Subject: Desk robots for the city libraries

Dear design office,

Our library service wants a desk robot for its enquiry desks: a small figure of four stacked blocks that stays in one place, notices a visitor, turns to them, listens and answers aloud. It must also look at a page or an object held in front of it, sharp from 0.3 m to the far wall, with a focus that staff set by hand. While it works out an answer, people 2 m away should see that it is busy, without a screen or flashing lights. We buy 150 a year by public tender.

It stands on a ledge 80 mm deep. It may overhang the ledge, but in every position it must stay within 260 mm wide, 370 mm high and 120 mm deep, leads apart. Staff lock it away each night, so it may weigh 1.5 kg at most. From straight ahead it should face anyone up to 120° to either side within 2 s.

The desks have USB-C outlets of 5 V, 3 A, and it must work while plugged in. Off the lead it runs 2.5 hours at an average of 7 W, from a 7.4 V pack, which our technicians can test. They must be able to change the pack with hand tools. Fire rules ask for protected lithium cells in a UL 94 V-0 case.

Children will touch everything. Holding a moving part still must neither catch a finger nor break anything. One large control must stop all movement. A press of 5 N on any control should not rock the robot. Rooms are at 15 to 28 °C, and it is wiped weekly with a damp cloth.

Bids are ranked mainly on price. Aim for €1,900 each, with one-off charges of at most €5,000 for the whole contract. We expect a small instrument firm with a general machine shop and the usual suppliers for casting, moulding, sheet metal, printing, springs, plating, glass and electronics.

Kind regards,
Purchasing, City Library Service

# The design

## A tall robot on a narrow ledge

The 80 mm ledge allows two rows of feet 52 mm apart, 69.5 mm over their outsides. The head's controls end up 238 mm above the desk, where a 5 N press gives 1.2 N·m. With the centre of mass about 10 mm ahead of the middle (an estimate), it lies 36 mm from the rear feet. Holding 5 N then takes 5 × 238 / 36 / 9.81 = 3.4 kg, over twice the mass limit. Weight cannot solve this, so I use 0.5 N switches in the head, put a steel speaker panel and a brass lens ring at the front, and keep the pack near the middle, close behind the speaker.

## Four blocks, two turning axes

From the desk up: a base of 212 × 72 × 65 mm on 32 mm legs, a lens cube, a voice cube that turns, and a head that turns on it.

| Choice | Taken | Dropped, and why |
|---|---|---|
| Facing 120° | Neck ±90° plus head ±45° | One neck of ±120° winds the harness through 240° instead of 180°, and every glance moves about 0.27 kg instead of 0.09 kg |
| Neck drive | Servo beside the axis, 1:1 gears | A servo on the axis blocks the six leads, a bundle 8 mm across |
| Shells | Printed nylon | Moulding: 18 shapes share €5,000, or €278 a mould. Milled aluminium: over twice the density |
| Busy sign | Disk and swinging arm, recessed in the base | A vane on the head catches sleeves and puts weight 280 mm up |
| Small buttons | In the head | Lower is steadier, but speaker panel, disk window and large key already stretch over 202 of the base's 212 mm |

## What each axis needs

| Axis | Needs | Has |
|---|---|---|
| Neck | 0.27 kg at 45 mm, to 90°/s in 0.1 s: 9 mN·m, plus drag | 55 mN·m rated, 170 peak |
| Head | 0.09 kg at 45 mm, to 120°/s in 0.1 s: 4 mN·m, plus drag | 60 rated, 180 peak |
| Disk | Little more than friction | 3 rated; slips at 4 |
| Disk arm | Spring, 0.25 N × 8.5 mm = 2.1 mN·m, plus about 0.3 of weight | 3 rated, 5 peak |

The neck runs in two 20 × 27 × 4 bearings, 7 mm between centres. A 5 N press on a head button loads the upper one with 5 × 90 / 7 = 64 N. Of the head's two 12 × 18 × 4 bearings, the upper one sees 5 × 21 / 4 = 26 N. Bearings of these sizes carry several hundred. The head's servo drives through a sliding coupler, so it takes torque only.

At the servo's stall the neck's gear teeth carry 0.18 / 0.0104 = 17 N, about 13 MPa in acetal. A pin stops the neck at ±95°, and the cable spout stops the head at ±50°.

## A disk that gives way

The 46 mm disk is pressed on a foam washer that slips at 4 mN·m, which is 0.17 N at the rim. A voice coil swings the arm out and a spring parks it. At 5 mN·m its tip pushes with 0.13 N, through a 0.15 mm spring leaf. A clear pane, 1.5 mm thick, closes the recess, which fingers and dirt would otherwise enter. Reckoned as a polycarbonate plate of 81 × 50 mm that only rests on its edges, it bows in by about 1.1 mm under 20 N, and the arm runs 1.4 mm behind it. Foam and leaf still spare the drives if disk or arm jams.

## Focus by hand

The ribbed ring carries a whole f 12 mm objective on an M42 × 1 thread. From infinity it turns 210°, or 0.58 mm. That brings focus to 12² / 0.58 = 247 mm before the front focal point, about 0.26 m from the lens. A felt ring holds the setting.

## Power, heat and leads

A bought pack, 7.4 V and 3.5 Ah, comes protected in a V-0 case. The charger has a power path, so the robot runs while it charges. The computer's 4 W goes through a thermal pad into the aluminium back panel: 4 / (10 × 0.2 × 0.06) = 33 K over the room.

Six leads pass the hollow neck's 10.5 mm bore, after a turn and a half in the lens cube that winds and unwinds. Four go on to the head. Servos, gear motor, speakers, cameras, objective and bearings are bought, and so are the disk's pane and the water-repellent cloth and mesh, cut to size.

The large key cuts the motor supply. It stands on its switches through silicone caps, and after 0.7 mm it bottoms in a pan of the shell, which takes a slap.

## Pieces and how they are made

| Pieces | Material | Process, and what it asks |
|---|---|---|
| Shells, covers, back guard, disk tray, holders, coil carrier | PA12 | Powder printing; mostly 2 to 2.5 mm walls, brass inserts; outer pieces painted, but for the lamp's diffuser |
| Chassis plates, back panel, rear and top plates | Aluminium 5052-H32 | Laser, some bent; clinched nuts in the chassis |
| Neck, housing, spacers, head shaft, disk, hub, clamp, lens barrel, round trim, buttons | Aluminium 6061-T6 | Turned |
| Faceplate, keys, bezels, grille, disk arm | Aluminium 6061-T6 | Milled; inside corners take a cutter |
| Legs, feet, arm shaft | Stainless 303 | Turned; legs and feet hollow |
| Speaker panel, disk bracket | Stainless 304 | Laser |
| Arm's leaf; yokes | Spring steel 301; DC01 | Laser |
| Gears; focus ring; coupler | Acetal | Hobbed; turned; milled |
| Front lens ring, head hub, aerial ends | Brass C360 | Turned; hub broached |
| Aerial coil; return spring | Brass C260; stainless 304 | Coiled wire |
| Pads, lens baffle, drag ring | Foam, felt | Laser |
| Three circuit boards | FR4 | Etched; the main board has four layers |

None of these needs a mould or a die of its own.

## Assembly and service

The disk unit is built and tested on its tray, then enters the base from behind, and the pane is glued on in front of it. Chassis plates, legs, lens cube, neck drive, voice cube and head follow. The harness is threaded and tied before the head closes. The pack and the back panel, which carries the boards and the guard, go in next, and the side covers last.

To change the pack, five screws free the back panel, which draws out 45 mm to be unplugged. Two screws under the base free the pack's holder.

## Check against the brief

| Target | Verdict |
|---|---|
| 80 mm ledge | Met: 69.5 mm over the feet |
| 260 × 370 × 120 mm | Met: 232 wide, 331 high, 108 deep with the voice cube's corner turned back and the lens at close focus |
| 1.5 kg | Estimated 1.3 kg; to be weighed |
| 120° to either side | Met: 135° |
| Within 2 s | About 1 s at rated speeds; to be tested |
| 0.3 m to far wall | Met by calculation: 0.26 m |
| Seen busy at 2 m; speech and hearing | To be tested. The arm's tip sweeps 14 mm, but a plain disk hardly shows that it turns, and needs a mark |
| 2.5 h at 7 W, 7.4 V | Met on nominal capacity: 7.4 × 3.5 / 7 = 3.7 h, enough until 32 % is lost. Cells of 2.6 Ah, the same size, would give 2.7 h when new and fall short once 9 % is lost |
| Works on USB-C 5 V, 3 A | Met: 15 W in, 7 W used on average; the pack helps at peaks |
| Pack change and test, V-0 case | Met: seven screws free the pack, bought in such a case; it can be tested at its own plug |
| Parts held still | Disk and arm run behind a pane, and yield below 0.2 N at rim and tip; servo stall and finger gaps at neck and head to be tested. The 6.3 mm gap under the voice cube lets a small finger in, and must first be narrowed or skirted |
| One control stops all movement | To be tested. With the motor supply cut, the spring still swings the arm back by up to 21°, behind the pane; the library has to say whether it allows that |
| 5 N press without rocking | **Missed.** Head buttons rock it at 12.8 × 36 / 238 = 1.9 N, and at about 1.2 N with the head turned 135°, though they click at 0.5 N. The focus ring, 127 mm up, rocks it at 3.6 N. The large key needs 4 N and rocks it at 5.8 N, or 5.2 N at its upper edge, too close to 5 N for an estimated centre of mass. A plate screwed to the ledge must lock onto the legs, with a release for staff; the library has to allow the screws |
| 28 °C room | Back panel near 61 °C from the computer alone; to be tested, also for touch. That is too hot for a child's hand, so a slotted nylon guard stands 5 mm off the panel, with openings for its USB socket and five screws. Through the socket's opening, 14 × 8 mm, a small finger can still reach the metal when no lead is in, so it needs a cover that shuts by itself. The guard slows the air, so computer and pack are to be measured behind it |
| Damp cloth | Met on the closed faces and at the disk recess, which would need a brush without its pane. The speaker, microphone and air holes must stay dry: water-repellent mesh backs them, and at the back the guard's slots lie beside the panel's louvres, not over them. The gaps round large key, slider and head buttons have no seal. Sound, airflow and wiping there are to be tested |
| €1,900, €5,000 one-off | Not costed; to be priced at 150 a year before the bid. Served by printed shells, laser-cut sheet and hobby servos |

Other weak spots follow from the narrow stance and simple drives. A push from behind at head height tips it at about 0.9 N, and it could fall on a child, so the ledge plate, and the legs, neck and head joint that it holds back, must also withstand a child's pull, which has to be worked out. The neck has about 1.2° of gear play. No clutch protects the servos if someone twists the head by force; each needs one that slips before its gears break.

Not yet in the model that follows:

- Ledge plate: it holds up the robot's release.
- Narrower or skirted neck gap, servo clutches, socket cover and disk mark: so do these.

design.py (build123d, millimetres) builds the pieces and their assembly, and ends with product, the parts list, where each made piece names the folder of its shop programs. Its other words: bodies: what moves as one, the first standing still; joins: how the copies of a body hold; joints: a tree, each at 0 in the pose drawn; holds_by: the pair that keeps a setting, or hand, or load; stops: copies that meet at the end of a range; couples: gears, screws, belts and cables; springs: their two ends; cables: drawn only; order: each copy with the way it comes from, and how far; show: about six seconds of the product at work; in_place: wound, tied or threaded where it sits; yearly: how many are made in a year; spec: the ratings, loads, sizes and flows of such a product; drives: what moves each axis. Part 1 of 5:

FILE: design.py
"""ANIMA-04, a desk robot of four stacked blocks: base, lens cube, voice cube and head."""

import math

from build123d import *


# Ways that a piece's own +z can point
UP, DOWN, FRONT, BACK, RIGHT, LEFT = (0, 0, 0), (180, 0, 0), (90, 0, 0), (-90, 0, 0), (0, 90, 0), (0, -90, 0)
ON_FOOT = (Align.CENTER, Align.CENTER, Align.MIN)
HANGING = (Align.CENTER, Align.CENTER, Align.MAX)
CUT = Mode.SUBTRACT

# ---------------------------------------------------------------- shared sizes
WALL = 2  # printed walls
PLAY = 0.25  # between printed pieces, a side
EDGE = 0.3  # lead-in chamfers
M2_CLEAR, M2_SINK, M25_CLEAR, M25_SINK, M3_CLEAR, M4_CLEAR = 2.3, 4.5, 2.8, 5.6, 3.4, 4.5
M16_CLEAR = 1.8
BARREL_TAP, NECK_TAP, GRILLE_TAP = 4.2, 4.7, 3.9  # depths of blind M2 threads
INSERT_D, INSERT_L = 3, 3  # heat-set insert M2x3
PILOT_D, POST_D = 1.6, 5.5  # for thread-forming screws of 2
LUG = 3.5  # plastic round an insert, from its axis
RIB_W, RIB_H = 1.2, 1.5  # ribs that locate the covers
CABLE_WAY = 10.5  # through neck and head
TIE_POST, TIE_Z, TIE_W, TIE_T, BUNDLE_R = (2.5, 4, 6.5), 2.2, 2.5, 1, 4.1  # where the harness is tied down
LIP_GAP = 0.4  # in front of a key's lips, so that no switch stands pressed
STEM_GAP = 0.3  # round a switch's stem or lever, so that each cap lies freely in its own bezel
PCB_T = 1.6

# ---------------------------------------------------------------- loudspeakers
WOOFER_W = 40  # frame's width, both ways
WOOFER_DEEP = 18  # depth behind the flange
WOOFER_CUT = 37  # cut-out
WOOFER_PITCH = 33  # between the screw holes, both ways
WOOFER_HOLE = 3.2  # screw hole
WOOFER_TRAY = 8  # basket depth
WOOFER_MAG = 30  # magnet diameter
WOOFER_MAG_T = 6  # magnet thickness
WOOFER_MAG_ID = 14  # magnet's hole
WOOFER_PLATE = 2  # thickness of each steel plate at the magnet
DRIVER_D = 40  # outside diameter
DRIVER_H = 5.5  # depth over all
DRIVER_RIM = 2.6  # width of the gasket on the rim
DRIVER_RIM_H = 0.7  # gasket thickness
DRIVER_TRAY = 3  # basket depth, rim to floor
DRIVER_FLOOR = 32.6  # diameter of the basket's floor
DRIVER_CUP = 17  # magnet cup diameter
DRIVER_VENT = 3.5  # vents in the floor
DRIVER_EDGE = DRIVER_RIM_H + 0.5  # gasket and basket at the rim

# ---------------------------------------------------------------- legs
LEG_D, LEG_H, FOOT_H = 17.5, 32, 9.2
LEG_X, LEG_Y = 94, 26
LEG_ROOF = 3  # under the head of its M4 screw
FOOT_THREAD, FOOT_PITCH, FOOT_STUD = 15, 1, 8  # M15x1
FOOT_BORE, FOOT_FLOOR = 11, 4
PAD_D, PAD_T, PAD_PROUD = 8, 1.5, 0.7  # self-adhesive rubber pad

# ---------------------------------------------------------------- base (heights from its underside)
BASE_L, BASE_D, BASE_H, BASE_R = 212, 72, 65, 2
FACE_T = 2.5  # front wall
END_X = BASE_L / 2 - BASE_R  # seam of the end covers
END_FRAME = 3.5
END_SCREW_Y, END_SCREW_DZ = 27, 24.2
ROOF_SCREWS = [(x * s, y) for x, y in ((95, -26), (95, 26), (46, -23)) for s in (-1, 1)]
TOWER_Y = -2  # axis of neck and head
TOWER_BOLT, TOWER_PEG_X, TOWER_PEG_D, TOWER_HOLE = 17, 12, 3, 14  # four M3, two pegs, cable hole
TOWER_PEG_SLOT = 4.5  # the right peg locates the tower, and the left one, in a slot this long, only clocks it
HARNESS_X = 21  # the harness enters the tower beside its axis
PANEL_W, PANEL_H, PANEL_T, PANEL_R, PANEL_AT = 74, 61.5, 1.5, 2, (-68, 32.8)
PANEL_HOLE, PANEL_PITCH, PANEL_COUNT = 3.7, (5.3, 5.2), (13, 11)
MESH_W, MESH_H, MESH_T, MESH_PITCH, MESH_WIRE = 68, 56.5, 0.3, 1.3, 0.45
CLOTH_T = 0.5
WOOFER_POST = 5
KEY_AT, KEY_W, KEY_H, KEY_R, KEY_PROUD = (71.2, 47), 44.5, 20.5, 2.5, 3.5
KEY_BEZEL, KEY_BEZEL_R, BEZEL_T, KEY_SLEEVE, KEY_PLAY = (51, 26), 4.5, 1, 1, 0.2
KEY_LIP, KEY_STROKE, KEY_PAN_WALL, KEY_SWITCH_DX = 1, 0.7, 1.5, 11  # the key bottoms in a pan of the shell
CAP_D, CAP_L, CAP_SOCKET, CAP_SQUEEZE = 5.5, 5, 2.5, 0.2  # silicone caps between the key and its switches
SLIDER_AT, SLIDER_WINDOW, SLIDER_BEZEL, SLIDER_R, SLIDER_SLEEVE = (86, 25), (13.6, 7.8), (17.2, 10.6), 1.2, 0.8
THUMB_W, THUMB_PROUD, THUMB_GROOVE = 4.6, 2.5, 1.4
SLIDER_PLATE, SLIDER_T = (19.6, 9.4), 2.5
VENT_AT, VENT_PITCH, VENT_COUNT, VENT_D, VENT_L = (84.5, 12.3), (2.8, 2.7), (10, 5), 1.4, 1.5  # only the two before the microphones go through
MIC_DX, MIC_D, MIC_H, BOOT_D, BOOT_H, BOOT_SEAT = 7, 6, 2.7, 8, 4, 7.6
KEY_BOARD, KEY_BOARD_AT, KEY_BOARD_DEPTH = (45, 39), (77.3, 38), 14.5
KEY_BOARD_HOLES = [(66, 25), (97, 35), (97, 54), (58, 54.5)]
BLOCK_L, BLOCK_D, BLOCK_H, BLOCK_Y, BLOCK_R, BLOCK_WALL = 20, 20, 35.5, -23, 2, 1.5
BLOCK_CAP_D, BLOCK_CAP_H = 11, 1
BLOCK_SCREWS, LAMP_AT = [(-18, 16), (-18, 30), (-28, 30)], (-26, 23)  # on the right cover, y and height

# ---------------------------------------------------------------- chassis plates, back panel and electrics
CHASSIS_L, CHASSIS_T, CHASSIS_BEND, CHASSIS_FRONT = 200, 1.5, 1.5, -33
WEB_Y = BASE_D / 2 - CHASSIS_T  # inside of the back panel
BACK_AT, BACK_GAP, BACK_LUG, BACK_UPRIGHT = (0, BASE_H / 2), 0.3, (6.5, 5.5, 7), 7.5
BACK_INSERTS, BACK_INSERT = [(s * 97, z) for s in (-1, 1) for z in (12, 44.5)], (3.5, 4)  # M2.5x4
TAB_AT, TAB_W, TAB_END = (-26, 54.5), 14, 49
FLOOR_WINDOWS = [(0, 22.5, 170, 17), (42, -2, 82, 24)]  # x, y, length, width
ROOF_WINDOWS = [(-57, 5, 60, 40), (59, 5, 56, 40)]
LOUVRE_PITCH, INLET, INLET_Y, INLET_COUNT = 7, (12, 2.5), 22, 23  # air enters through the floor,
LOUVRE, LOUVRE_Z, LOUVRE_ROWS = (9, 2.5), 55, [(-64.5, 8), (40, 11)]  # and leaves at the top of the back panel; x and count
GUARD, GUARD_T, GUARD_GAP, GUARD_SLOT_W = (205, 64), 2.5, 5, 4  # gap and slots are too narrow for a finger
GUARD_SLOTS = [(0, 28, 25, 22), *[(x + LOUVRE_PITCH / 2, LOUVRE_Z, count, LOUVRE[0]) for x, count in LOUVRE_ROWS]]  # x, height, count, length
GUARD_POSTS = [(-94, 28), (94, 28), (-94, 56), (94, 56), (-18, 11), (-18, 44.5), (40, 11), (40, 44.5)]  # with screws
GUARD_FEET, GUARD_KEY, GUARD_USB = [(-56, 44.5), (-78, 11)], 5.8, (14, 8)  # without screws; openings for the back screws and a USB-C plug
CLINCH_HOLE, CLINCH_HOLE_M4, CLINCH_SHANK = 4.2, 5.4, 0.9
MAIN_BOARD, MAIN_AT, MAIN_POST = (104, 50), (40, 32.5), 6
MAIN_HOLES = [(-8, 11.5), (-8, 53.5), (88, 11.5), (88, 53.5), (27, 29.5)]
COMPUTER, COMPUTER_AT, COMPUTER_PITCH, COMPUTER_POST = (65, 30), (-56, 33), (58, 23), 4
PROCESSOR, PROCESSOR_H, THERMAL_PAD_T = (15, 15), 1.3, 1.5
PACK_L, PACK_H, PACK_T, PACK_R, PACK_AT = 71, 39, 21, 2, (-49, 2)  # it stands on the floor plate, close behind the loudspeaker
FOAM, FOAM_T, FOAM_SET = (60, 6), 3, 2  # size; thickness when free, and over the pack
HOLDER_PITCH, HOLDER_W, HOLDER_T, HOLDER_SHOE, HOLDER_LUG = 80, 12, 3, (6, 13), (7.5, 8)
USB_AT, USB_PITCH, USB_MOUTH = (-56, 10.5), 17, (9, 3.3)  # USB-C receptacle
CHARGER_BOARD, CHARGER_PLUG_X, CHARGER_H = (40, 12), 14, 10

# ---------------------------------------------------------------- disk unit (depths from the base's face)
# A moving ornament, slow enough for a finger: an open disk holds no data, so the computer stores in flash
WINDOW = [(-22.4, 7.4, 3), (58.6, 7.4, 12), (58.6, 28, 7), (27.2, 35.4, 6), (23.2, 57.9, 21.5), (-22.4, 57.9, 4)]  # x, height, radius
TRAY = [(-31, 4.5, 3), (70, 4.5, 3), (70, 15, 2), (61.5, 18, 2), (61.5, 31.5, 3), (45.3, 33.3, 2), (45.3, 56, 4), (32, 61, 4), (-31, 61, 3)]
TRAY_SCREWS = [(-27, 32.5), (36, 52), (65.5, 10)]
TRAY_SLOTS, TRAY_SLOT_W = [(31.5, 9.3, 3.8, 0), (49, 9.6, 4.2, 0), (46.5, 28.9, 8, -13)], 1.4  # in its floor: x, height, length, angle
COVER = [(-9, 5, 3), (61.7, 5, 2), (61.7, 15, 2), (52, 17, 2), (52, 30.5, 3), (41, 36.5, 2), (41, 46.5, 3), (-9, 46.5, 3)]
COVER_POSTS, COVER_DEPTH, COVER_T, COVER_HOLE = [(4, 13), (47, 27)], 26, 1.2, 6
DISK_PANE_T, DISK_PANE_RIM = 1.5, 2.5  # glued on the base's face, round the window
TRAY_RIM, TRAY_SUNK, TRAY_FLOOR = 0.8, 0.2, 6.8
TRAY_BACK = TRAY_FLOOR + WALL
DISK_AT, DISK_D, DISK_T, DISK_DEPTH = (2.2, 33.5), 46, 1, 5
CLAMP_D, CLAMP_T, CLAMP_DISH, CLAMP_HOLE, CLAMP_HOLE_R = 15, 2.5, (8.6, 0.4), 1.2, 3
CLAMP_SEAT, CLAMP_PILOT, CLAMP_RELIEF = 1.6, 0.3, 0.2
HUB_SPIGOT, HUB_FLANGE, HUB_FLANGE_T, HUB_D, HUB_END, HUB_SCREW = 8, 14, 1.2, 9, 14, 11
CLUTCH_D, CLUTCH_T, CLUTCH_SET = 11.4, 2, 1.6  # foam of 0.13 MPa: free, and under the platter; 1.2 N, slips at 0.004 N m
MOTOR_DEPTH, WELL_D, WELL_FLOOR = 18, 15.5, 1.4
N20_W, N20_H, N20_GEARS, N20_CAN, N20_SHAFT, N20_FLAT, N20_SHAFT_L, N20_BOSS, N20_PITCH = 12, 10, 9, 15, 3, 1, 10, 4, 9
PIVOT_AT, ARM_ANGLE, ARM_RANGE = (41.9, 18.6), 148.5, (-21, 0)  # the tip rests beside the clamp, and swings out to the platter's rim
ARM_DEPTH, ARM_T, ARM_R, ARM_NECK, ARM_NOSE, ARM_HALF, NOSE_STEP = 1.4, 3, 5.8, 19.5, 26.5, 2.7, 1.4
ARM_ROOM, ARM_SKIN = [(12, -2), (12, 4.8), (28.5, 4.5), (37, 1.6), (37, -2)], 1  # swung out, it passes behind the window's corner
ARM_SLOT = [(7, -2.9, 1.1), (17.2, -1.15, 1.05), (17.2, 1.15, 1.05), (7, 2.9, 1.1)]
ARM_BORE, ARM_DISH, ARM_SET_ANGLE, ARM_SET_DEPTH, ARM_FLAT = 4, (5.6, 0.3), 120, 3, 1.6
LEAF_T, LEAF_SCREW, LEAF_TIP = 0.15, 23.6, 39  # spring strip: pressed down on the platter, it comes back
LEAF_HALF = [(ARM_NECK + 0.2, 2.9), (26, 2.9), (26, 3.6), (27.5, 3.6), (27.5, 2.6), (LEAF_TIP, 0.45)]
LEAF_SLOT, LEAF_HOLE = [(27.5, -1.5), (30.5, -0.9), (30.5, 0.9), (27.5, 1.5)], (32, 1)
RAMP_T, RAMP_TOP, RAMP_TIP, RAMP_LOW, RAMP_HEAD, RAMP_HEAD_AT = 0.6, 8.6, 5.4, 44.3, (14, 2.4), 59.4
RAMP_SLOTS = [(51, 3, 4.4), (45.8, 3.6, 1.2)]  # height, width, length
RAMP_TONGUE = (1.2, 3)  # stands in the upper slot
PIVOT_BEARING, PIVOT_SEAT, PIVOT_BOSS = (3, 7, 3), 7.8, 11  # 683
PIVOT_BORE, PIVOT_END = PIVOT_BEARING[1] + 0.05, PIVOT_SEAT + 2 * PIVOT_BEARING[2]
CLIP_GROOVE, CLIP_T = 2.3, 0.6  # DIN 6799
YOKE_ANGLE, YOKE_R, YOKE_HALF, YOKE_T, YOKE_DEPTH = 153, (11, 26), 52, 2, 12.8  # voice coil motor
YOKE_POST_R, YOKE_POST_HALF, YOKE_GAP, YOKE_SPACER, BUMPER_D = 22, 43.2, 4, 4, 6
MAGNET_R, MAGNET_HALF, MAGNET_T = (13, 23), 34, 1.5  # each leg of the coil stays over its own pole
COIL_R, COIL_HALF, COIL_W, COIL_T, COIL_FRAME = (11, 24.5), 21, 1.8, 1.5, 1.3
LEAD_SLOT = (5.5, 1.6)  # in the carrier, from this radius out to the coil; width
COIL_DEPTH = YOKE_DEPTH + YOKE_T + MAGNET_T + 0.5
CLIP_DEPTH = COIL_DEPTH + COIL_T
COIL_ANGLE = YOKE_ANGLE - sum(ARM_RANGE) / 2
SPRING_ARM, SPRING_L, SPRING_D, SPRING_WIRE, SPRING_PEG, SPRING_DEPTH = 9, 17.5, 3, 0.25, 2, 20.5  # parks the arm; the current sets how far it swings
SPRING_COILS, SPRING_FREE, SPRING_TENSION = 43, 16, 0.07  # close wound, with this initial tension in N; its lengths are inside the hooks

# ---------------------------------------------------------------- lens cube (from the tower's axis and its underside)
CUBE_W, CUBE_D, CUBE_H, CUBE_R = 64, 63, 60, 2
CUBE_Z = LEG_H + BASE_H
CUBE_SCREW_Y, SIDE_SCREW_DZ = 24, 22
BLUE_T, BLUE_EDGE = 2.5, 1
PLATE_W, PLATE_T, PLATE_SCREW, PLATE_HOLE = 56, 1.2, 23, 25
ROOF_OPENING, MODULE_SHIFT = (49, 52), 6  # the neck drive drops in, then slides back
REAR_SCREW_X, REAR_SCREW_DZ, REAR_POST = 23, 24, (4, 7)
LIP_L, LIP_ANGLE, LIP_BEND, LIP_Z = 11.5, 85, 1.5, 57.5

# ---------------------------------------------------------------- large lens (forward from the blue plate)
BARREL_D, BARREL_L, BEAD_D, BEAD_L = 54.5, 8, 55.5, 1
BARREL_PILOT, BARREL_BORE, BARREL_END, BARREL_SCREW_R = 39, 36, 16.4, 23
FOCUS_THREAD, FOCUS_PITCH, FOCUS_RELIEF, FOCUS_RANGE = 42, 1, (40.6, 1.2), (-30, 210)  # M42x1
RING_Z, RING_RIBS_Z, RING_BAND, RING_MODULE, RING_RIBS = (8.5, 21), (10, 20.5), 53.6, 0.5, 110
DRAG_D, DRAG_FREE, DRAG_Z, DRAG_ROOM = 40, 42.9, (9.2, 11.2), (42.5, 11.6)  # felt ring that keeps the setting
FOCUS_STOP_D, FOCUS_STOP_R, FOCUS_STOP_ANGLE, FOCUS_SLOT, FOCUS_SLOT_Z, FOCUS_STOP_Z = 2.5, 24.3, 225, 3, 12, 3.4
FOCUS_SLOT_ANGLE = FOCUS_STOP_ANGLE - sum(FOCUS_RANGE) / 2
FOCUS_SLOT_HALF = (FOCUS_RANGE[1] - FOCUS_RANGE[0]) / 2 - math.degrees((FOCUS_SLOT - FOCUS_STOP_D) / 2 / FOCUS_STOP_R)
SHIM_D, SHIM_T = 54.2, 1
SHIM_PILOT = (45, 0.6)
HOOD_D, HOOD_END, HOOD_MOUTH, HOOD_START = 53.3, 26.7, 50.4, 17
HOOD_STEPS, HOOD_CONE = 8, ((49, 25), (33, 21))  # diameter and place of the first and last step
# The ring moves the whole objective, f 12, before a bare sensor: infinity at 0 degrees, set by the shim, and 0.26 m at 210
GLASS_D, GLASS_EDGE, GLASS_BULGE, GLASS_SEAT = 35, 1.8, 5.3, 20.3
CELL_D, CELL_HEAD, CELL_REAR = 35, 37, -1
GROUP_D, GROUP_EDGE, GROUP_BULGE, GROUP_SEAT, GROUP_STOP = 20, 11, 1.5, 12.3, 18.5
CELL_STEPS = [(22, 13.3), (26, 14.4), (30, 15.5)]
CAMERA_W, CAMERA_T, CAMERA_PITCH, CAMERA_L, CAMERA_LENS, CAMERA_HOLDER = 25, 1.2, 21, 16, 13, 14  # M12x0.5 lens
CUBE_CAMERA_POST, CUBE_CAMERA_HOLE = 3, 22

# ---------------------------------------------------------------- neck (heights as in the lens cube)
NECK_D, NECK_LOW, NECK_TOP, NECK_SUNK = 38, 61.6, 68, 0.5
NECK_RANGE, NECK_STOP = 90, 95
NECK_BEARING, BEARING_GAP = (20, 27, 4), 3  # 6704
INNER_SPACER_D, INNER_SPACER_RELIEF = 23.8, 0.5  # its rim, and how far that stands back from the bearings' shields
NECK_SHOULDER, NECK_SEAT, NECK_FLAT, NECK_END, NECK_SCREW_R = 22, 14, 6.1, 36, 7.6
NECK_HOLLOW, NECK_HOLLOW_Z, STOP_SLOT_R, STOP_SLOT_W, STOP_SLOT_Z = 36.4, 63.2, 14.9, 6, 65.3
STOP_SLOT_HALF = NECK_STOP - 6  # the pin runs on into the slot's round end
HOUSING_D, HOUSING_L, HOUSING_BOLT_R, HOUSING_BOLTS = 37, 12, 15.8, (30, 150, 270)
STOP_PIN, STOP_PIN_HOLE, STOP_PIN_SUNK = (2, 12), 1.98, 7.2
BEARING_LOW = CUBE_H - 2 * NECK_BEARING[2] - BEARING_GAP
GEAR_MODULE, GEAR_TEETH, GEAR_W, GEAR_Z, GEAR_BACKLASH, DRIVE_ANGLE = 0.8, 26, 6, 38.5, 0.15, 70  # 1:1
GEAR_CENTRES = GEAR_MODULE * GEAR_TEETH + 0.1  # opened for the scatter of the printed cradle
GEAR_SOCKET, GEAR_WEB = 2.6, 1.4
GEAR_RELIEF, GEAR_HUB = 0.6, 12  # the servo's gear runs clear of the spacer above its mate and of the circlip below
SERVO_GEAR_H = GEAR_W - GEAR_RELIEF
CIRCLIP_GROOVE, CIRCLIP_T = 13.4, 1  # DIN 471
CRADLE_D, CRADLE_T, CRADLE_POST, CRADLE_LIP = 39.6, 3, 6, 1.5
SERVO_L, SERVO_W, SERVO_EARS, SERVO_EAR_T, SERVO_PITCH = 22.8, 12.2, 32.3, 2.5, 27.8
SERVO_UP, SERVO_DOWN, SERVO_AXIS, SERVO_COLLAR, SERVO_SPLINE, SERVO_TOP = 6.8, 15.9, 6.1, (11.6, 4), 4.8, 13.8
SERVO_MID = SERVO_AXIS - SERVO_L / 2
SERVO_HOLES = (SERVO_MID - SERVO_PITCH / 2, SERVO_MID + SERVO_PITCH / 2)
SPLINE_TEETH, SPLINE_BORE, SPLINE_RIB = 21, 4.4, 0.3  # the servo's spline: count, and core and ribs of its socket
SERVO_GEAR_ANGLE = DRIVE_ANGLE + 180 / GEAR_TEETH
NECK_SERVO_Z = GEAR_Z + GEAR_SOCKET - SERVO_TOP

# ---------------------------------------------------------------- voice cube (from the tower's axis and its underside)
VOICE_W, VOICE_D, VOICE_H, VOICE_R, VOICE_Y, VOICE_SCREW_Y = 60, 62, 60, 2.5, 6.5, 23.5
VOICE_Z = CUBE_Z + NECK_TOP - NECK_SUNK
VOICE_FRONT = VOICE_Y - VOICE_D / 2
VOICE_WALL = 2.5
SLATS, SLAT_PITCH, SLAT_T = 16, 3.5, 2
GRILLE_W, GRILLE_H, GRILLE_T, GRILLE_RIB = 57, (SLATS - 1) * SLAT_PITCH + SLAT_T, 2, 3
DOME_R, DOME_H, DOME_SHOULDER, DOME_UPRIGHT = 28.2, 13, 10, 0.5
GRILLE_SPIGOT, GRILLE_SPIGOT_L, GRILLE_BORE, GRILLE_SCREW_R, DRIVER_SEAT = 51, 4, 36, 22.8, 0.8
SOUND_WINDOWS, SOUND_WINDOW_W, SOUND_WINDOW_Z = [(-11, 20), (0, 32), (11, 20)], 8.5, 7  # x and length
DRIVER_CLAMP_D, DRIVER_CLAMP_T, ACCESS_D = 58, 2.4, 5
HEAD_GAP, HEAD_RANGE, HEAD_STOP = 1.5, 45, 50
HEAD_BEARING, HEAD_BEARING_SUNK = (12, 18, 4), 1  # two 6701; the upper one enters the roof and centres the bracket
HEAD_SEAT_TOP = VOICE_H - VOICE_WALL + HEAD_BEARING_SUNK
HEAD_SEAT_LOW = HEAD_SEAT_TOP - 2 * HEAD_BEARING[2]
HEAD_HOUSING_D, HEAD_BORE, LEDGE_D, LEDGE_T = 22, HEAD_BEARING[1] + 0.05, 16.4, 1.2
SPIGOT_D, SPIGOT_L = 14.6, VOICE_H + HEAD_GAP - HEAD_SEAT_TOP
HEAD_SHAFT_FLANGE, HEAD_SHAFT_TOP, HEAD_SHAFT_TAP = (14, 2.5), 62, 7
HEAD_SHAFT_LOW = HEAD_SEAT_LOW - HEAD_SHAFT_FLANGE[1]
HEAD_HUB, HEAD_HUB_R = (8, 8), 1.5  # the squares of hub and shaft
COUPLER_D, COUPLER_T, COUPLER_RIB, COUPLER_JAW, COUPLER_PLAY, COUPLER_FLOAT = 12, 1.7, 4, 2.2, 0.02, 0.6  # Oldham coupling
COUPLER_Z = HEAD_SHAFT_LOW - COUPLER_FLOAT - COUPLER_T
SPOUT_R, SPOUT_D, SPOUT_PLAY = 18, 12.5, 0.8  # cable way and stop of the head
BRACKET_T, BRACKET_SCREW_X = 3, 15
HEAD_SERVO_Z = COUPLER_Z - SERVO_TOP

# ---------------------------------------------------------------- head (from the tower's axis and its underside)
HEAD_W, HEAD_D, HEAD_H, HEAD_R, HEAD_FRONT = 75, 41, 55.5, 5, -14
HEAD_Z = VOICE_Z + VOICE_H + HEAD_GAP
HEAD_REAR = HEAD_FRONT + HEAD_D
HEAD_SEAM = HEAD_REAR - HEAD_R
BROW_W, BROW_Z, BROW_PROUD, BROW_R, BROW_EDGE = 74, (22.5, 55.2), 4, 5.5, 2
BROW_Y = HEAD_FRONT - BROW_PROUD
CREST, CREST_AT, CREST_R = (27, 25.5, 10.3), (-11, 6.5), 2
EYE_X, EYE_Z = 17, 39
EYE_MODULE, EYE_RIBS, EYE_L, EYE_SPIGOT, EYE_SPIGOT_L, EYE_BORE = 0.3, 80, 3.2, 20, 3, 13.4
EYE_SEAT, EYE_STEPS, PANE_T = (22, 1.7), [(19, 1), (16.4, 0.2)], 0.7
EYE_RIM_D, EYE_RIM_BORE, EYE_RIM_T, EYE_SLEEVE = 24.2, 20.4, 0.8, EYE_SEAT[0] - 0.1
SQUARE, SQUARE_R, SQUARE_T, SQUARE_SPIGOT_L = (27, 25), 5.5, 1.3, 3.5
SQUARE_PANE, SQUARE_WELL, SQUARE_WELL_Z, SQUARE_BOSS = 1.2, 2.7, -1.8, (15.6, -0.4)  # in from the outline; floor; round boss
BUTTON_PITCH, BUTTON_Z, BUTTON_D, BUTTON_PROUD = 16.8, 12, 9, 4
COLLAR_D, COLLAR_T, COLLAR_SLEEVE, BUTTON_LIP = 13.4, 1.3, 11, (10.6, 1)
TACT_W, TACT_BODY, TACT_STEM, TACT_TRAVEL, TACT_SHORT, TACT_LONG = 6, 3.5, 3.5, 0.25, 7, 9.5
TACT_PINS, TACT_HOLE, STEM_SOCKET = (6.5, 4.5), 1.1, TACT_STEM + 2 * STEM_GAP
SWITCH, SWITCH_LEVER, SWITCH_TRAVEL, SWITCH_PITCH, SWITCH_HOLE = (12.7, 6.9, 8), (4, 3, 4), 4, 4.7, 1.6
HEAD_BOARD, HEAD_BOARD_Z, HEAD_BOARD_Y, HEAD_POST_Z = (62, 18), 14.5, -6.4, 20
HEAD_SCREWS, HEAD_BOSS_D, HEAD_BOSS_L = [(-32.6, 27.3), (32.6, 27.3), (0, 50.5)], 5.6, 7
TONGUE_W, TONGUE_LIP = 20, 2
AERIAL_AT, AERIAL_BASE, AERIAL_FERRULE, AERIAL_TIP = (-28.8, 17), (5, 4.8), (3.5, 8.8), (3.4, 5.2)
AERIAL_STUD, AERIAL_SOCKET, AERIAL_TIP_SOCKET = (3, 4), 3.5, 3
AERIAL_WIRE, AERIAL_R, AERIAL_PITCH, AERIAL_TURNS, AERIAL_BEND, AERIAL_LEADS = 1, 3.3, 2.1, 12, 1.3, (5.2, 9.4)
AERIAL_CURL = (AERIAL_R**2 - AERIAL_BEND**2) / (2 * AERIAL_R)  # bend that leads from the axis out to the coil
AERIAL_CURL_ANGLE = 90 + math.degrees(math.atan(AERIAL_CURL / AERIAL_BEND))
AERIAL_L = sum(AERIAL_LEADS) + 2 * AERIAL_BEND + AERIAL_TURNS * AERIAL_PITCH


# ================================================================ patterns
def polar(r, angle, about=(0, 0)):
    return about[0] + r * math.cos(math.radians(angle)), about[1] + r * math.sin(math.radians(angle))


def corners(dx, dy, about=(0, 0)):
    return [(about[0] + s * dx, about[1] + t * dy) for s in (-1, 1) for t in (-1, 1)]


def on_xy(points, z, way=UP):
    return [Location((x, y, z), way) for x, y in points]


def on_xz(points, y, way=FRONT):
    return [Location((x, y, z), way) for x, z in points]


def on_yz(points, x, way=RIGHT):
    return [Location((x, y, z), way) for y, z in points]


def both_sides(points, x):
    return on_yz(points, -x, LEFT) + on_yz(points, x, RIGHT)


def grown(size, by):
    return size[0] + 2 * by, size[1] + 2 * by


LEGS = corners(LEG_X, LEG_Y)
END_SCREWS = corners(END_SCREW_Y, END_SCREW_DZ, (0, BASE_H / 2))
TOWER_BOLTS = corners(TOWER_BOLT, TOWER_BOLT, (0, TOWER_Y))
WOOFER_SCREWS = corners(WOOFER_PITCH / 2, WOOFER_PITCH / 2, PANEL_AT)
MICS = [(VENT_AT[0] + s * MIC_DX, VENT_AT[1]) for s in (-1, 1)]
COMPUTER_HOLES = corners(COMPUTER_PITCH[0] / 2, COMPUTER_PITCH[1] / 2, COMPUTER_AT)
HOLDER_SCREWS = [(PACK_AT[0] + s * HOLDER_PITCH / 2, PACK_AT[1]) for s in (-1, 1)]
KEY_SWITCHES = [(KEY_AT[0] + s * KEY_SWITCH_DX, KEY_AT[1]) for s in (-1, 1)]
USB_SCREWS = [(USB_AT[0] + s * USB_PITCH / 2, USB_AT[1]) for s in (-1, 1)]
MOTOR_SCREWS = [(DISK_AT[0] + s * N20_PITCH / 2, DISK_AT[1]) for s in (-1, 1)]
YOKE_POSTS = [polar(YOKE_POST_R, YOKE_ANGLE + s * YOKE_POST_HALF, PIVOT_AT) for s in (-1, 1)]
SPRING_HOOK = (PIVOT_AT[0] - SPRING_PEG / 2, PIVOT_AT[1] - SPRING_ARM)
SPRING_POST = (SPRING_HOOK[0] + SPRING_L - SPRING_PEG / 2, SPRING_HOOK[1])
ARM_SWEEP = [polar(across, ARM_ANGLE + ARM_RANGE[0] - 90, polar(along, ARM_ANGLE + ARM_RANGE[0], PIVOT_AT)) for along, across in ARM_ROOM]
CUBE_SCREWS = corners(CUBE_SCREW_Y, SIDE_SCREW_DZ, (0, CUBE_H / 2))
PLATE_SCREWS = corners(PLATE_SCREW, PLATE_SCREW)
REAR_SCREWS = corners(REAR_SCREW_X, REAR_SCREW_DZ, (0, CUBE_H / 2))
BARREL_SCREWS = [polar(BARREL_SCREW_R, a) for a in range(0, 360, 90)]
CAMERA_HOLES = corners(CAMERA_PITCH / 2, CAMERA_PITCH / 2)
CAMERA_SCREWS = CAMERA_HOLES[::3]
HOUSING_HOLES = [polar(HOUSING_BOLT_R, a) for a in HOUSING_BOLTS]
STOP_PIN_AT = (0, HOUSING_BOLT_R)
NECK_SCREWS = [polar(NECK_SCREW_R, a) for a in range(45, 360, 90)]
NECK_SERVO_AT = polar(GEAR_CENTRES, DRIVE_ANGLE)
VOICE_SCREWS = corners(VOICE_SCREW_Y, SIDE_SCREW_DZ, (VOICE_Y, VOICE_H / 2))
GRILLE_SCREWS = [polar(GRILLE_SCREW_R, a) for a in range(45, 360, 90)]
BRACKET_SCREWS = [(-BRACKET_SCREW_X, 0), (BRACKET_SCREW_X, 0)]
EYES = [(-EYE_X, EYE_Z), (EYE_X, EYE_Z)]
BUTTONS = [((k - 1.5) * BUTTON_PITCH, BUTTON_Z) for k in range(4)]
HEAD_POSTS = [(-BUTTON_PITCH, HEAD_POST_Z), (BUTTON_PITCH, HEAD_POST_Z)]
CUBE_TIE, VOICE_TIE = Location((HARNESS_X, 0, WALL), (0, 0, -90)), Pos(0, 0, VOICE_WALL)
HEAD_TIE = Location((0, SPOUT_R, WALL + PLAY + RIB_H), (0, 0, 90))


def moved(points, by):
    return [(x + by[0], y + by[1]) for x, y in points]


# ================================================================ features, used inside BuildPart
def bosses(places, d, height):
    """Round bosses that rise from each place."""
    with Locations(*places):
        Cylinder(d / 2, height, align=ON_FOOT)


def holes(places, d, depth):
    """Flat-bottomed holes that sink from each place."""
    with Locations(*places):
        Cylinder(d / 2, depth, align=HANGING, mode=CUT)


def countersinks(places, d, sink, depth):
    holes(places, d, depth)
    with Locations(*places):
        Cone(d / 2, sink / 2, (sink - d) / 2, align=HANGING, mode=CUT)


def block(xs, ys, zs, mode=Mode.ADD):
    with Locations((min(xs), min(ys), min(zs))):
        Box(abs(xs[1] - xs[0]), abs(ys[1] - ys[0]), abs(zs[1] - zs[0]), align=Align.MIN, mode=mode)


def slab(place, size, r, height, mode=Mode.ADD):
    """A rounded rectangle, extruded from a place along its z."""
    with BuildSketch(Plane(place)) as outline:
        RectangleRounded(*size, r)
    extrude(outline.sketch, amount=height, mode=mode)


def corner_lugs(points, middle, half, xs):
    """Fills the four corners of an open side out to its walls, round the inserts at points."""
    for y, z in points:
        s, t = math.copysign(1, y - middle[0]), math.copysign(1, z - middle[1])
        block(xs, (y - s * LUG, middle[0] + s * half[0]), (z - t * LUG, middle[1] + t * half[1]))


def cover_ribs(x, ys, zs):
    """Ribs on a cover's inside that enter between floor and roof."""
    for z, way in zip(zs, (1, -1)):
        block((x - RIB_H, x), ys, (z + way * PLAY, z + way * (PLAY + RIB_W)))


def tie_post(place):
    """Stands on the -x side of a cable way."""
    (thick, wide, high), hook = TIE_POST, TIE_Z + TIE_W + 0.3
    with Locations(place * Pos(-CABLE_WAY / 2, 0, high)):
        Box(thick, wide, high, align=(Align.MAX, Align.CENTER, Align.MAX))
        Box(thick + TIE_T, wide, high - hook, align=(Align.MAX, Align.CENTER, Align.MAX))


def arm_room(face):
    """Cuts the room that the disk arm swings into, behind the skin of this face.."""
    with BuildSketch(face.offset(-ARM_SKIN)) as room:
        Polygon(*ARM_SWEEP, align=None)
    extrude(room.sketch, amount=DISK_DEPTH - ARM_SKIN, dir=-face.z_dir, mode=CUT)


def spline_outline():
    """Corners of the socket for a servo's spline."""
    across = lambda d: math.degrees(math.asin(SPLINE_RIB / d))
    rib = [(SERVO_SPLINE, -1), (SPLINE_BORE, -1), (SPLINE_BORE, 1), (SERVO_SPLINE, 1)]
    return [polar(d / 2, 360 * k / SPLINE_TEETH + side * across(d)) for k in range(SPLINE_TEETH) for d, side in rib]


def spline_socket():
    with BuildSketch() as socket:
        Polygon(*spline_outline(), align=None)
    extrude(socket.sketch, amount=GEAR_SOCKET, mode=CUT)


def rounded_polygon(points, plane=Plane.XY):
    with BuildSketch(plane) as outline:
        with BuildLine():
            Polyline(*[p[:2] for p in points], close=True)
        make_face()
        for x, y, r in points:
            fillet(outline.vertices().sort_by_distance((x, y, 0))[0], r)
    return outline.sketch


def sector(radii, half, r):
    """A ring sector about +x with rounded corners."""
    with BuildSketch() as outline:
        Circle(radii[1])
        Circle(radii[0], mode=CUT)
        Polygon((0, 0), polar(3 * radii[1], -half), polar(3 * radii[1], half), align=None, mode=Mode.INTERSECT)
        fillet([v for v in outline.vertices() if abs(v.Y) > 1e-3], r)
    return outline.sketch


def arc_slot(r, middle, half, width, z):
    with BuildSketch(Plane.XY.offset(z)) as outline:
        SlotArc(Edge.make_three_point_arc(*[polar(r, middle + s * half) for s in (-1, 0, 1)]), width)
    return outline.sketch


def half_section(points):
    """Half of a round piece's section from (diameter, z) points; a third number is the radius of the arc that ends there."""
    with BuildSketch(Plane.XZ) as half:
        with BuildLine():
            for a, b in zip(points, points[1:] + points[:1]):
                ends = (a[0] / 2, a[1]), (b[0] / 2, b[1])
                RadiusArc(*ends, b[2]) if len(b) > 2 else Line(*ends)
        make_face()
    return half.sketch


def tube_section(bore, d, z0, z1, c=EDGE):
    return half_section([(bore + 2 * c, z0), (d - 2 * c, z0), (d, z0 + c), (d, z1 - c), (d - 2 * c, z1), (bore + 2 * c, z1), (bore, z1 - c), (bore, z0 + c)])


def washer_section(bore, d, thickness, c=EDGE / 2):
    """Chamfered on its upper face."""
    return half_section([(bore, 0), (d, 0), (d, thickness - c), (d - 2 * c, thickness), (bore + 2 * c, thickness), (bore, thickness - c)])


def teeth(module, count, z, backlash=0.0, straight=False):
    """Outline of 20 degree involute teeth, one of them on +x; fine ribs have straight flanks."""
    pitch, step = module * count / 2, 360 / count
    base, root, tip = pitch * math.cos(math.radians(20)), pitch - 1.25 * module, pitch + module
    involute = lambda r: math.tan(a := math.acos(min(base / r, 1))) - a
    half = lambda r: math.degrees((math.pi * module / 2 - backlash) / (2 * pitch) + involute(pitch) - involute(r))
    with BuildSketch(Plane.XY.offset(z)) as outline:
        edges = []
        for k in range(count):
            left, right = ([polar(r, k * step + s * half(r)) for r in (root, pitch, tip)] for s in (-1, 1))
            edges += [Edge.make_line(f[0], f[2]) if straight else Edge.make_three_point_arc(*f) for f in (left, right)]
            edges += [Edge.make_line(left[2], right[2]), Edge.make_line(right[0], polar(root, (k + 1) * step - half(root)))]
        add(Face(Wire(edges)))
    return outline.sketch


# ================================================================ legs
def make_leg():
    """Origin: its top, under the base. The screw goes up through it, and the foot hides the head."""
    low, core = FOOT_H - LEG_H, FOOT_THREAD - FOOT_PITCH
    with BuildPart() as leg:
        revolve(half_section([(M4_CLEAR, 0), (LEG_D - 2 * EDGE, 0), (LEG_D, -EDGE), (LEG_D, low + EDGE), (LEG_D - 2 * EDGE, low), (FOOT_THREAD + 2 * EDGE, low),
                              (FOOT_THREAD, low + EDGE), (FOOT_THREAD, low + FOOT_STUD + 2), (core, low + FOOT_STUD + 2), (core, -LEG_ROOF), (M4_CLEAR, -LEG_ROOF)]), Axis.Z)
    return leg.part


def make_foot():
    """Origin: on the desk."""
    r, top, neck = LEG_D / 2, FOOT_H + FOOT_STUD, FOOT_THREAD - 1.4 * FOOT_PITCH
    flat = PAD_D + 0.8
    ball = PAD_PROUD + math.sqrt(r**2 - flat**2 / 4)
    with BuildPart() as foot:
        revolve(half_section([(0, PAD_T), (PAD_D + 0.2, PAD_T), (PAD_D + 0.2, PAD_PROUD), (flat, PAD_PROUD), (LEG_D, ball, -r), (LEG_D, FOOT_H - EDGE), (LEG_D - 2 * EDGE, FOOT_H),
                              (neck, FOOT_H), (neck, FOOT_H + 2), (FOOT_THREAD, FOOT_H + 2), (FOOT_THREAD, top - 0.7), (neck, top),
                              (FOOT_BORE, top), (FOOT_BORE, FOOT_FLOOR), (0, FOOT_FLOOR)]), Axis.Z)
    return foot.part


# ================================================================ base
def base_body():
    with BuildPart() as body:
        Box(BASE_L, BASE_D, BASE_H, align=ON_FOOT)
        fillet(body.edges(), BASE_R)
    return body.part


def make_base_shell():
    """Open at both ends, and at the back, where the chassis plates and the electrics go in."""
    face, inside, frame = -BASE_D / 2, FACE_T - BASE_D / 2, END_X - END_FRAME
    with BuildPart() as shell:
        add(base_body())
        block((-END_X, END_X), (-BASE_D, BASE_D), (-1, BASE_H + 1), Mode.INTERSECT)
        block((-frame, frame), (inside, BASE_D), (WALL, BASE_H - WALL), CUT)
        block((-BASE_L, BASE_L), (inside, -inside), (WALL, BASE_H - WALL), CUT)
        for s in (-1, 1):
            corner_lugs(END_SCREWS, (0, BASE_H / 2), (-inside, BASE_H / 2 - WALL), (s * frame, s * END_X))
            block((s * frame, s * END_X), (-face - BACK_UPRIGHT, -face), (WALL, BASE_H - WALL))
        holes(both_sides(END_SCREWS, END_X), INSERT_D, END_FRAME)
        # lugs for the back panel
        for x, z in BACK_INSERTS:
            block((x - math.copysign(BACK_LUG[0] / 2, x), math.copysign(frame, x)), (WEB_Y - BACK_LUG[1], WEB_Y), (z - BACK_LUG[2] / 2, z + BACK_LUG[2] / 2))
        holes(on_xz(BACK_INSERTS, WEB_Y, BACK), BACK_INSERT[0], BACK_LUG[1])
        # legs, chassis and tower
        holes(on_xy(LEGS, WALL), M4_CLEAR, WALL)
        countersinks(on_xy(ROOF_SCREWS, BASE_H), M25_CLEAR, M25_SINK, WALL)
        holes(on_xy(TOWER_BOLTS, BASE_H), M3_CLEAR, WALL)
        holes(on_xy([(TOWER_PEG_X, TOWER_Y)], BASE_H), TOWER_PEG_D + PLAY, WALL)
        with BuildSketch(Plane.XY.offset(BASE_H)):
            with Locations((-TOWER_PEG_X, TOWER_Y)):
                SlotOverall(TOWER_PEG_SLOT, TOWER_PEG_D + PLAY)
        extrude(amount=-WALL, mode=CUT)
        holes(on_xy([(0, TOWER_Y)], BASE_H), TOWER_HOLE, WALL)
        holes(on_xy([(HARNESS_X, TOWER_Y)], BASE_H), CABLE_WAY, WALL)
        # floor: the battery holder's screws and the air inlet
        countersinks(on_xy(HOLDER_SCREWS, 0, DOWN), M25_CLEAR, M25_SINK, WALL)
        with BuildSketch():
            with Locations((0, INLET_Y)):
                with GridLocations(LOUVRE_PITCH, 0, INLET_COUNT, 1):
                    SlotOverall(*INLET, rotation=90)
        extrude(amount=WALL, mode=CUT)
        # loudspeaker: a recess for cloth and mesh, a baffle ring and four posts
        slab(*on_xz([PANEL_AT], face), grown((MESH_W, MESH_H), PLAY), 0.5, -MESH_T - CLOTH_T, CUT)
        bosses(on_xz([PANEL_AT], inside, BACK), WOOFER_W - 1, WOOFER_POST - 1.2)
        bosses(on_xz(WOOFER_SCREWS, inside, BACK), POST_D, WOOFER_POST)
        holes(on_xz([PANEL_AT], face), WOOFER_CUT - 2, FACE_T + WOOFER_POST)
        holes(on_xz(WOOFER_SCREWS, inside + WOOFER_POST, BACK), PILOT_D + 0.4, WOOFER_POST + 0.8)
        # disk window and the tray's posts
        extrude(rounded_polygon(WINDOW, Plane.XZ.offset(-face)), amount=FACE_T, dir=(0, 1, 0), mode=CUT)
        arm_room(Plane.XZ.offset(-face))
        bosses(on_xz(TRAY_SCREWS, inside, BACK), POST_D, TRAY_FLOOR - FACE_T)
        holes(on_xz(TRAY_SCREWS, face + TRAY_FLOOR, BACK), PILOT_D, 5)
        # keys and their board; the large key lies in a pan, whose floor takes a slap
        opening, corner, pan = grown((KEY_W, KEY_H), KEY_PLAY + KEY_SLEEVE + 0.1), KEY_R + KEY_PLAY + KEY_SLEEVE, KEY_STROKE - KEY_BACK
        slab(*on_xz([KEY_AT], face), grown(opening, KEY_PAN_WALL), corner + KEY_PAN_WALL, -pan - WALL)
        bosses(on_xz(KEY_BOARD_HOLES, inside, BACK), POST_D, KEY_BOARD_DEPTH - FACE_T)
        holes(on_xz(KEY_BOARD_HOLES, face + KEY_BOARD_DEPTH, BACK), PILOT_D, 6)
        slab(*on_xz([KEY_AT], face), opening, corner, -pan, CUT)
        holes(on_xz(KEY_SWITCHES, face), CAP_D + 1.5, pan + WALL)
        slab(*on_xz([SLIDER_AT], face), grown(SLIDER_WINDOW, SLIDER_SLEEVE + 0.1), SLIDER_R + SLIDER_SLEEVE, -FACE_T, CUT)
        # microphones behind the field of small holes
        bosses(on_xz(MICS, inside, BACK), BOOT_D + 2, BOOT_H)
        holes(on_xz(MICS, inside + BOOT_H, BACK), BOOT_SEAT, BOOT_H)
        with Locations(*on_xz([VENT_AT], face)):
            with GridLocations(*VENT_PITCH, *VENT_COUNT):
                Cylinder(VENT_D / 2, VENT_L, align=HANGING, mode=CUT)
        holes(on_xz(MICS, inside, BACK), 2 * VENT_D, FACE_T - VENT_L + 0.2)
    return shell.part


def end_cover():
    with BuildPart() as cover:
        add(base_body())
        block((END_X, BASE_L), (-BASE_D, BASE_D), (-1, BASE_H + 1), Mode.INTERSECT)
        cover_ribs(END_X, (LUG + PLAY - END_SCREW_Y, END_SCREW_Y - LUG - PLAY), (WALL, BASE_H - WALL))
        countersinks(on_yz(END_SCREWS, BASE_L / 2), M2_CLEAR, M2_SINK, BASE_R)
    return cover.part


def make_left_cover():
    with BuildPart() as cover:
        add(mirror(end_cover(), Plane.YZ, mode=Mode.PRIVATE))
    return cover.part


def make_right_cover():
    with BuildPart() as cover:
        add(end_cover())
        holes(on_yz(BLOCK_SCREWS, BASE_L / 2), M2_CLEAR, BASE_R)
        holes(on_yz([LAMP_AT], BASE_L / 2), 5.1, BASE_R)
    return cover.part

def make_side_block():
    """The lamp's diffuser. Origin: the right cover's face, at the base's underside."""
    with BuildPart() as lamp:
        block((0, BLOCK_L), (BLOCK_Y - BLOCK_D / 2, BLOCK_Y + BLOCK_D / 2), (0, BLOCK_H))
        fillet(lamp.edges().filter_by(lambda e: e.center().X > 0), BLOCK_R)
        bosses(on_xy([(BLOCK_L / 2 + 1, BLOCK_Y)], BLOCK_H), BLOCK_CAP_D, BLOCK_CAP_H)
        fillet(lamp.edges().group_by(Axis.Z)[-1], 0.8 * BLOCK_CAP_H)
        block((0, BLOCK_L - BLOCK_WALL), (BLOCK_Y - BLOCK_D / 2 + BLOCK_WALL, BLOCK_Y + BLOCK_D / 2 - BLOCK_WALL), (BLOCK_WALL, BLOCK_H - BLOCK_WALL), CUT)
        for y, z in BLOCK_SCREWS:
            side = math.copysign(1, y - BLOCK_Y)
            block((0, 7), (y - side * POST_D / 2, BLOCK_Y + side * (BLOCK_D / 2 - BLOCK_WALL)), (z - POST_D / 2, z + POST_D / 2))
        holes(on_yz(BLOCK_SCREWS, 0, LEFT), PILOT_D, 5.5)
        bosses(on_yz(END_SCREWS[:1], 0), ACCESS_D + 2, BLOCK_L - BLOCK_WALL)  # the driver's way to a cover screw
        holes(on_yz(END_SCREWS[:1], BLOCK_L), ACCESS_D, BLOCK_L)
    return lamp.part


def chassis_plate(rear, windows):
    with BuildPart() as plate:
        slab(Pos(0, (CHASSIS_FRONT + rear) / 2), (CHASSIS_L, rear - CHASSIS_FRONT), 1, CHASSIS_T)
        for x, y, *size in windows:
            slab(Pos(x, y), size, 5, CHASSIS_T, CUT)
    return plate.part


def make_floor_plate():
    """Ties the four legs together, and carries the pack.."""
    with BuildPart() as plate:
        add(chassis_plate(WEB_Y - 0.5, FLOOR_WINDOWS))
        holes(on_xy(LEGS, CHASSIS_T), CLINCH_HOLE_M4, CHASSIS_T)
        holes(on_xy(HOLDER_SCREWS, CHASSIS_T), M25_CLEAR, CHASSIS_T)
    return plate.part


def make_roof_plate():
    """Carries the tower."""
    top, outer = BASE_H - WALL, CHASSIS_BEND + CHASSIS_T
    centre = (WEB_Y - outer, top - outer)
    with BuildPart() as plate:
        with Locations((0, 0, top - CHASSIS_T)):
            add(chassis_plate(centre[0], ROOF_WINDOWS))
        with BuildSketch(Plane.YZ.offset(TAB_AT[0])):
            with Locations(centre):
                Circle(outer)
                Circle(CHASSIS_BEND, mode=CUT)
                Rectangle(outer, outer, align=Align.MIN, mode=Mode.INTERSECT)
            with Locations((WEB_Y, centre[1])):
                Rectangle(CHASSIS_T, centre[1] - TAB_END, align=Align.MAX)
        extrude(amount=TAB_W / 2, both=True)
        holes(on_xy(ROOF_SCREWS + TOWER_BOLTS, top) + on_xz([TAB_AT], WEB_Y, BACK), CLINCH_HOLE, CHASSIS_T)
        holes(on_xy([(0, TOWER_Y)], top), TOWER_HOLE + 2, CHASSIS_T)
        holes(on_xy([(HARNESS_X, TOWER_Y)], top), CABLE_WAY + 2, CHASSIS_T)
    return plate.part


def make_back_panel():
    """Five screws free it, with charger, computer and main board on it. Origin: the middle of its outside.."""
    with BuildPart() as panel:
        with BuildSketch():
            RectangleRounded(*grown((2 * (END_X - END_FRAME), BASE_H - 2 * WALL), -BACK_GAP), 1)
            for points, d in ((MAIN_HOLES + COMPUTER_HOLES, CLINCH_HOLE), (USB_SCREWS + GUARD_POSTS, M2_CLEAR), ([*BACK_INSERTS, TAB_AT], M25_CLEAR)):
                with Locations(*about(points, BACK_AT)):
                    Circle(d / 2, mode=CUT)
            with Locations(*about([USB_AT], BACK_AT)):
                SlotOverall(*grown(USB_MOUTH, PLAY), mode=CUT)
            for x, count in LOUVRE_ROWS:
                with Locations(*about([(x, LOUVRE_Z)], BACK_AT)):
                    with GridLocations(LOUVRE_PITCH, 0, count, 1):
                        SlotOverall(*LOUVRE, rotation=90, mode=CUT)
        extrude(amount=CHASSIS_T)
    return panel.part


def make_back_guard():
    """Keeps hands off the warm panel, and a damp cloth off its louvres. Origin as for the panel."""
    posts = about(GUARD_POSTS, BACK_AT)
    with BuildPart() as guard:
        with BuildSketch(Plane.XY.offset(-GUARD_GAP - GUARD_T)):
            RectangleRounded(*GUARD, 3)
            for x, z, count, length in GUARD_SLOTS:
                with Locations(*about([(x, z)], BACK_AT)):
                    with GridLocations(LOUVRE_PITCH, 0, count, 1):
                        SlotOverall(length, GUARD_SLOT_W, rotation=90, mode=CUT)
            with Locations(*about([*BACK_INSERTS, TAB_AT], BACK_AT)):
                Circle(GUARD_KEY / 2, mode=CUT)
            with Locations(*about([USB_AT], BACK_AT)):
                RectangleRounded(*GUARD_USB, 3, mode=CUT)
        extrude(amount=GUARD_T)
        bosses(on_xy(posts + about(GUARD_FEET, BACK_AT), -GUARD_GAP), POST_D, GUARD_GAP)
        holes(on_xy(posts, 0), PILOT_D, GUARD_GAP + 0.5)
    return guard.part


def make_speaker_panel():
    with BuildPart() as panel:
        with BuildSketch():
            RectangleRounded(PANEL_W, PANEL_H, PANEL_R)
            with GridLocations(*PANEL_PITCH, *PANEL_COUNT):
                Circle(PANEL_HOLE / 2, mode=CUT)
        extrude(amount=PANEL_T)
    return panel.part


def make_speaker_cloth():
    """Keeps the mesh from buzzing, and water off the loudspeaker."""
    with BuildPart() as cloth:
        with BuildSketch():
            RectangleRounded(MESH_W, MESH_H, 1)
        extrude(amount=CLOTH_T)
    return cloth.part


def make_inlet_mesh():
    """Lies on the shell's floor, in the floor plate's long window."""
    with BuildPart() as mesh:
        slab(Location(), grown(FLOOR_WINDOWS[0][2:], -1), 4, CLOTH_T)
    return mesh.part


def bezel(size, r, window, window_r, sleeve):
    """Origin: on the base's face."""
    with BuildPart() as frame:
        slab(Location(), size, r, BEZEL_T)
        chamfer(frame.edges().group_by(Axis.Z)[-1], EDGE)
        slab(Location(), grown(window, sleeve), window_r + sleeve, -FACE_T)
        slab(Pos(0, 0, BEZEL_T), window, window_r, -BEZEL_T - FACE_T, CUT)
    return frame.part


def make_key_bezel():
    return bezel(KEY_BEZEL, KEY_BEZEL_R, grown((KEY_W, KEY_H), KEY_PLAY), KEY_R + KEY_PLAY, KEY_SLEEVE)


def make_slider_bezel():
    return bezel(SLIDER_BEZEL, SLIDER_R + 1, SLIDER_WINDOW, SLIDER_R, SLIDER_SLEEVE)


KEY_BACK = -FACE_T - LIP_GAP - KEY_LIP
CAP_TOP = TACT_LONG + CAP_L - CAP_SOCKET - KEY_BOARD_DEPTH


def make_key():
    """Origin: on the base's face. It stands on the caps of two switches, and its lips lie behind the bezel."""
    back = KEY_BACK
    with BuildPart() as key:
        slab(Pos(0, 0, back), (KEY_W, KEY_H), KEY_R, KEY_PROUD - back)
        chamfer(key.edges().group_by(Axis.Z)[-1], 0.8)
        slab(Pos(0, 0, back), (KEY_W, KEY_H + 2 * KEY_LIP), KEY_R, KEY_LIP)
        countersinks(on_xy(about(KEY_SWITCHES, KEY_AT), back, DOWN), CAP_D - CAP_SQUEEZE, CAP_D + 2 * EDGE, CAP_TOP - back)
    return key.part


SLIDER_PAD = grown((SLIDER_WINDOW[0] - SWITCH_TRAVEL, SLIDER_WINDOW[1]), -KEY_PLAY)
THUMB_X = (THUMB_W - SLIDER_PAD[0]) / 2
SLIDER_BACK = -FACE_T - LIP_GAP - SLIDER_T
SLIDER_FORK = -SLIDER_BACK - (KEY_BOARD_DEPTH - SWITCH[2] - SWITCH_LEVER[2])


def make_slider():
    """Origin: on the base's face, over the power switch's lever; it is shut in between bezel and switch."""
    with BuildPart() as slider:
        slab(Pos(0, 0, SLIDER_BACK), SLIDER_PLATE, 1, SLIDER_T)
        slab(Location(), SLIDER_PAD, SLIDER_R, SLIDER_BACK + SLIDER_T)
        slab(Pos(THUMB_X, 0), (THUMB_W, SLIDER_PAD[1]), SLIDER_R, THUMB_PROUD)
        with BuildSketch(Plane.XZ):
            with Locations((THUMB_X, THUMB_PROUD)):
                with GridLocations(THUMB_GROOVE, 0, 2, 1):
                    RegularPolygon(EDGE, 4)
        extrude(amount=SLIDER_PAD[1], both=True, mode=CUT)
        slab(Pos(0, 0, SLIDER_BACK), grown(SWITCH_LEVER, STEM_GAP), 0.9, SLIDER_FORK, CUT)  # socket for the lever
    return slider.part


def make_battery_holder():
    """A strap whose pad presses the pack on the floor plate."""
    x, y, top, (long, high) = PACK_L / 2 + PLAY, PACK_T / 2 + PLAY, PACK_H + FOAM_SET, HOLDER_SHOE
    with BuildPart() as holder:
        block((-x - WALL, x + WALL), (-HOLDER_W / 2, HOLDER_W / 2), (0, top + HOLDER_T))
        for s in (-1, 1):
            block((s * (x - long), s * (x + WALL)), (-y - WALL, y + WALL), (0, high))
        bosses(on_xy(about(HOLDER_SCREWS, PACK_AT), 0), *HOLDER_LUG)
        block((-x, x), (-y, y), (0, top), CUT)
        holes(on_xy(about(HOLDER_SCREWS, PACK_AT), 0, DOWN), BACK_INSERT[0], BACK_INSERT[1] + 2)
    return holder.part


def make_battery_pad():
    with BuildPart() as pad:
        slab(Location(), FOAM, 2, FOAM_T)
    return pad.part


def bare_board(size, screws, d):
    with BuildPart() as board:
        slab(Location(), size, 2, PCB_T)
        holes(on_xy(screws, PCB_T), d, PCB_T)
    return board.part


def about(points, centre):
    return moved(points, (-centre[0], -centre[1]))


def make_main_board():
    return bare_board(MAIN_BOARD, about(MAIN_HOLES, MAIN_AT), 2.7)


def make_key_board():
    with BuildPart() as board:
        add(bare_board(KEY_BOARD, about(KEY_BOARD_HOLES, KEY_BOARD_AT), 2.2))
        for at in about(KEY_SWITCHES, KEY_BOARD_AT):
            holes(on_xy(corners(TACT_PINS[0] / 2, TACT_PINS[1] / 2, at), PCB_T), TACT_HOLE, PCB_T)
        holes(on_xy(about([(SLIDER_AT[0] + k * SWITCH_PITCH, SLIDER_AT[1]) for k in (-1, 0, 1)], KEY_BOARD_AT), PCB_T), SWITCH_HOLE, PCB_T)
    return board.part


def make_head_board():
    return bare_board(HEAD_BOARD, about(HEAD_POSTS, (0, HEAD_BOARD_Z)), 2.2)
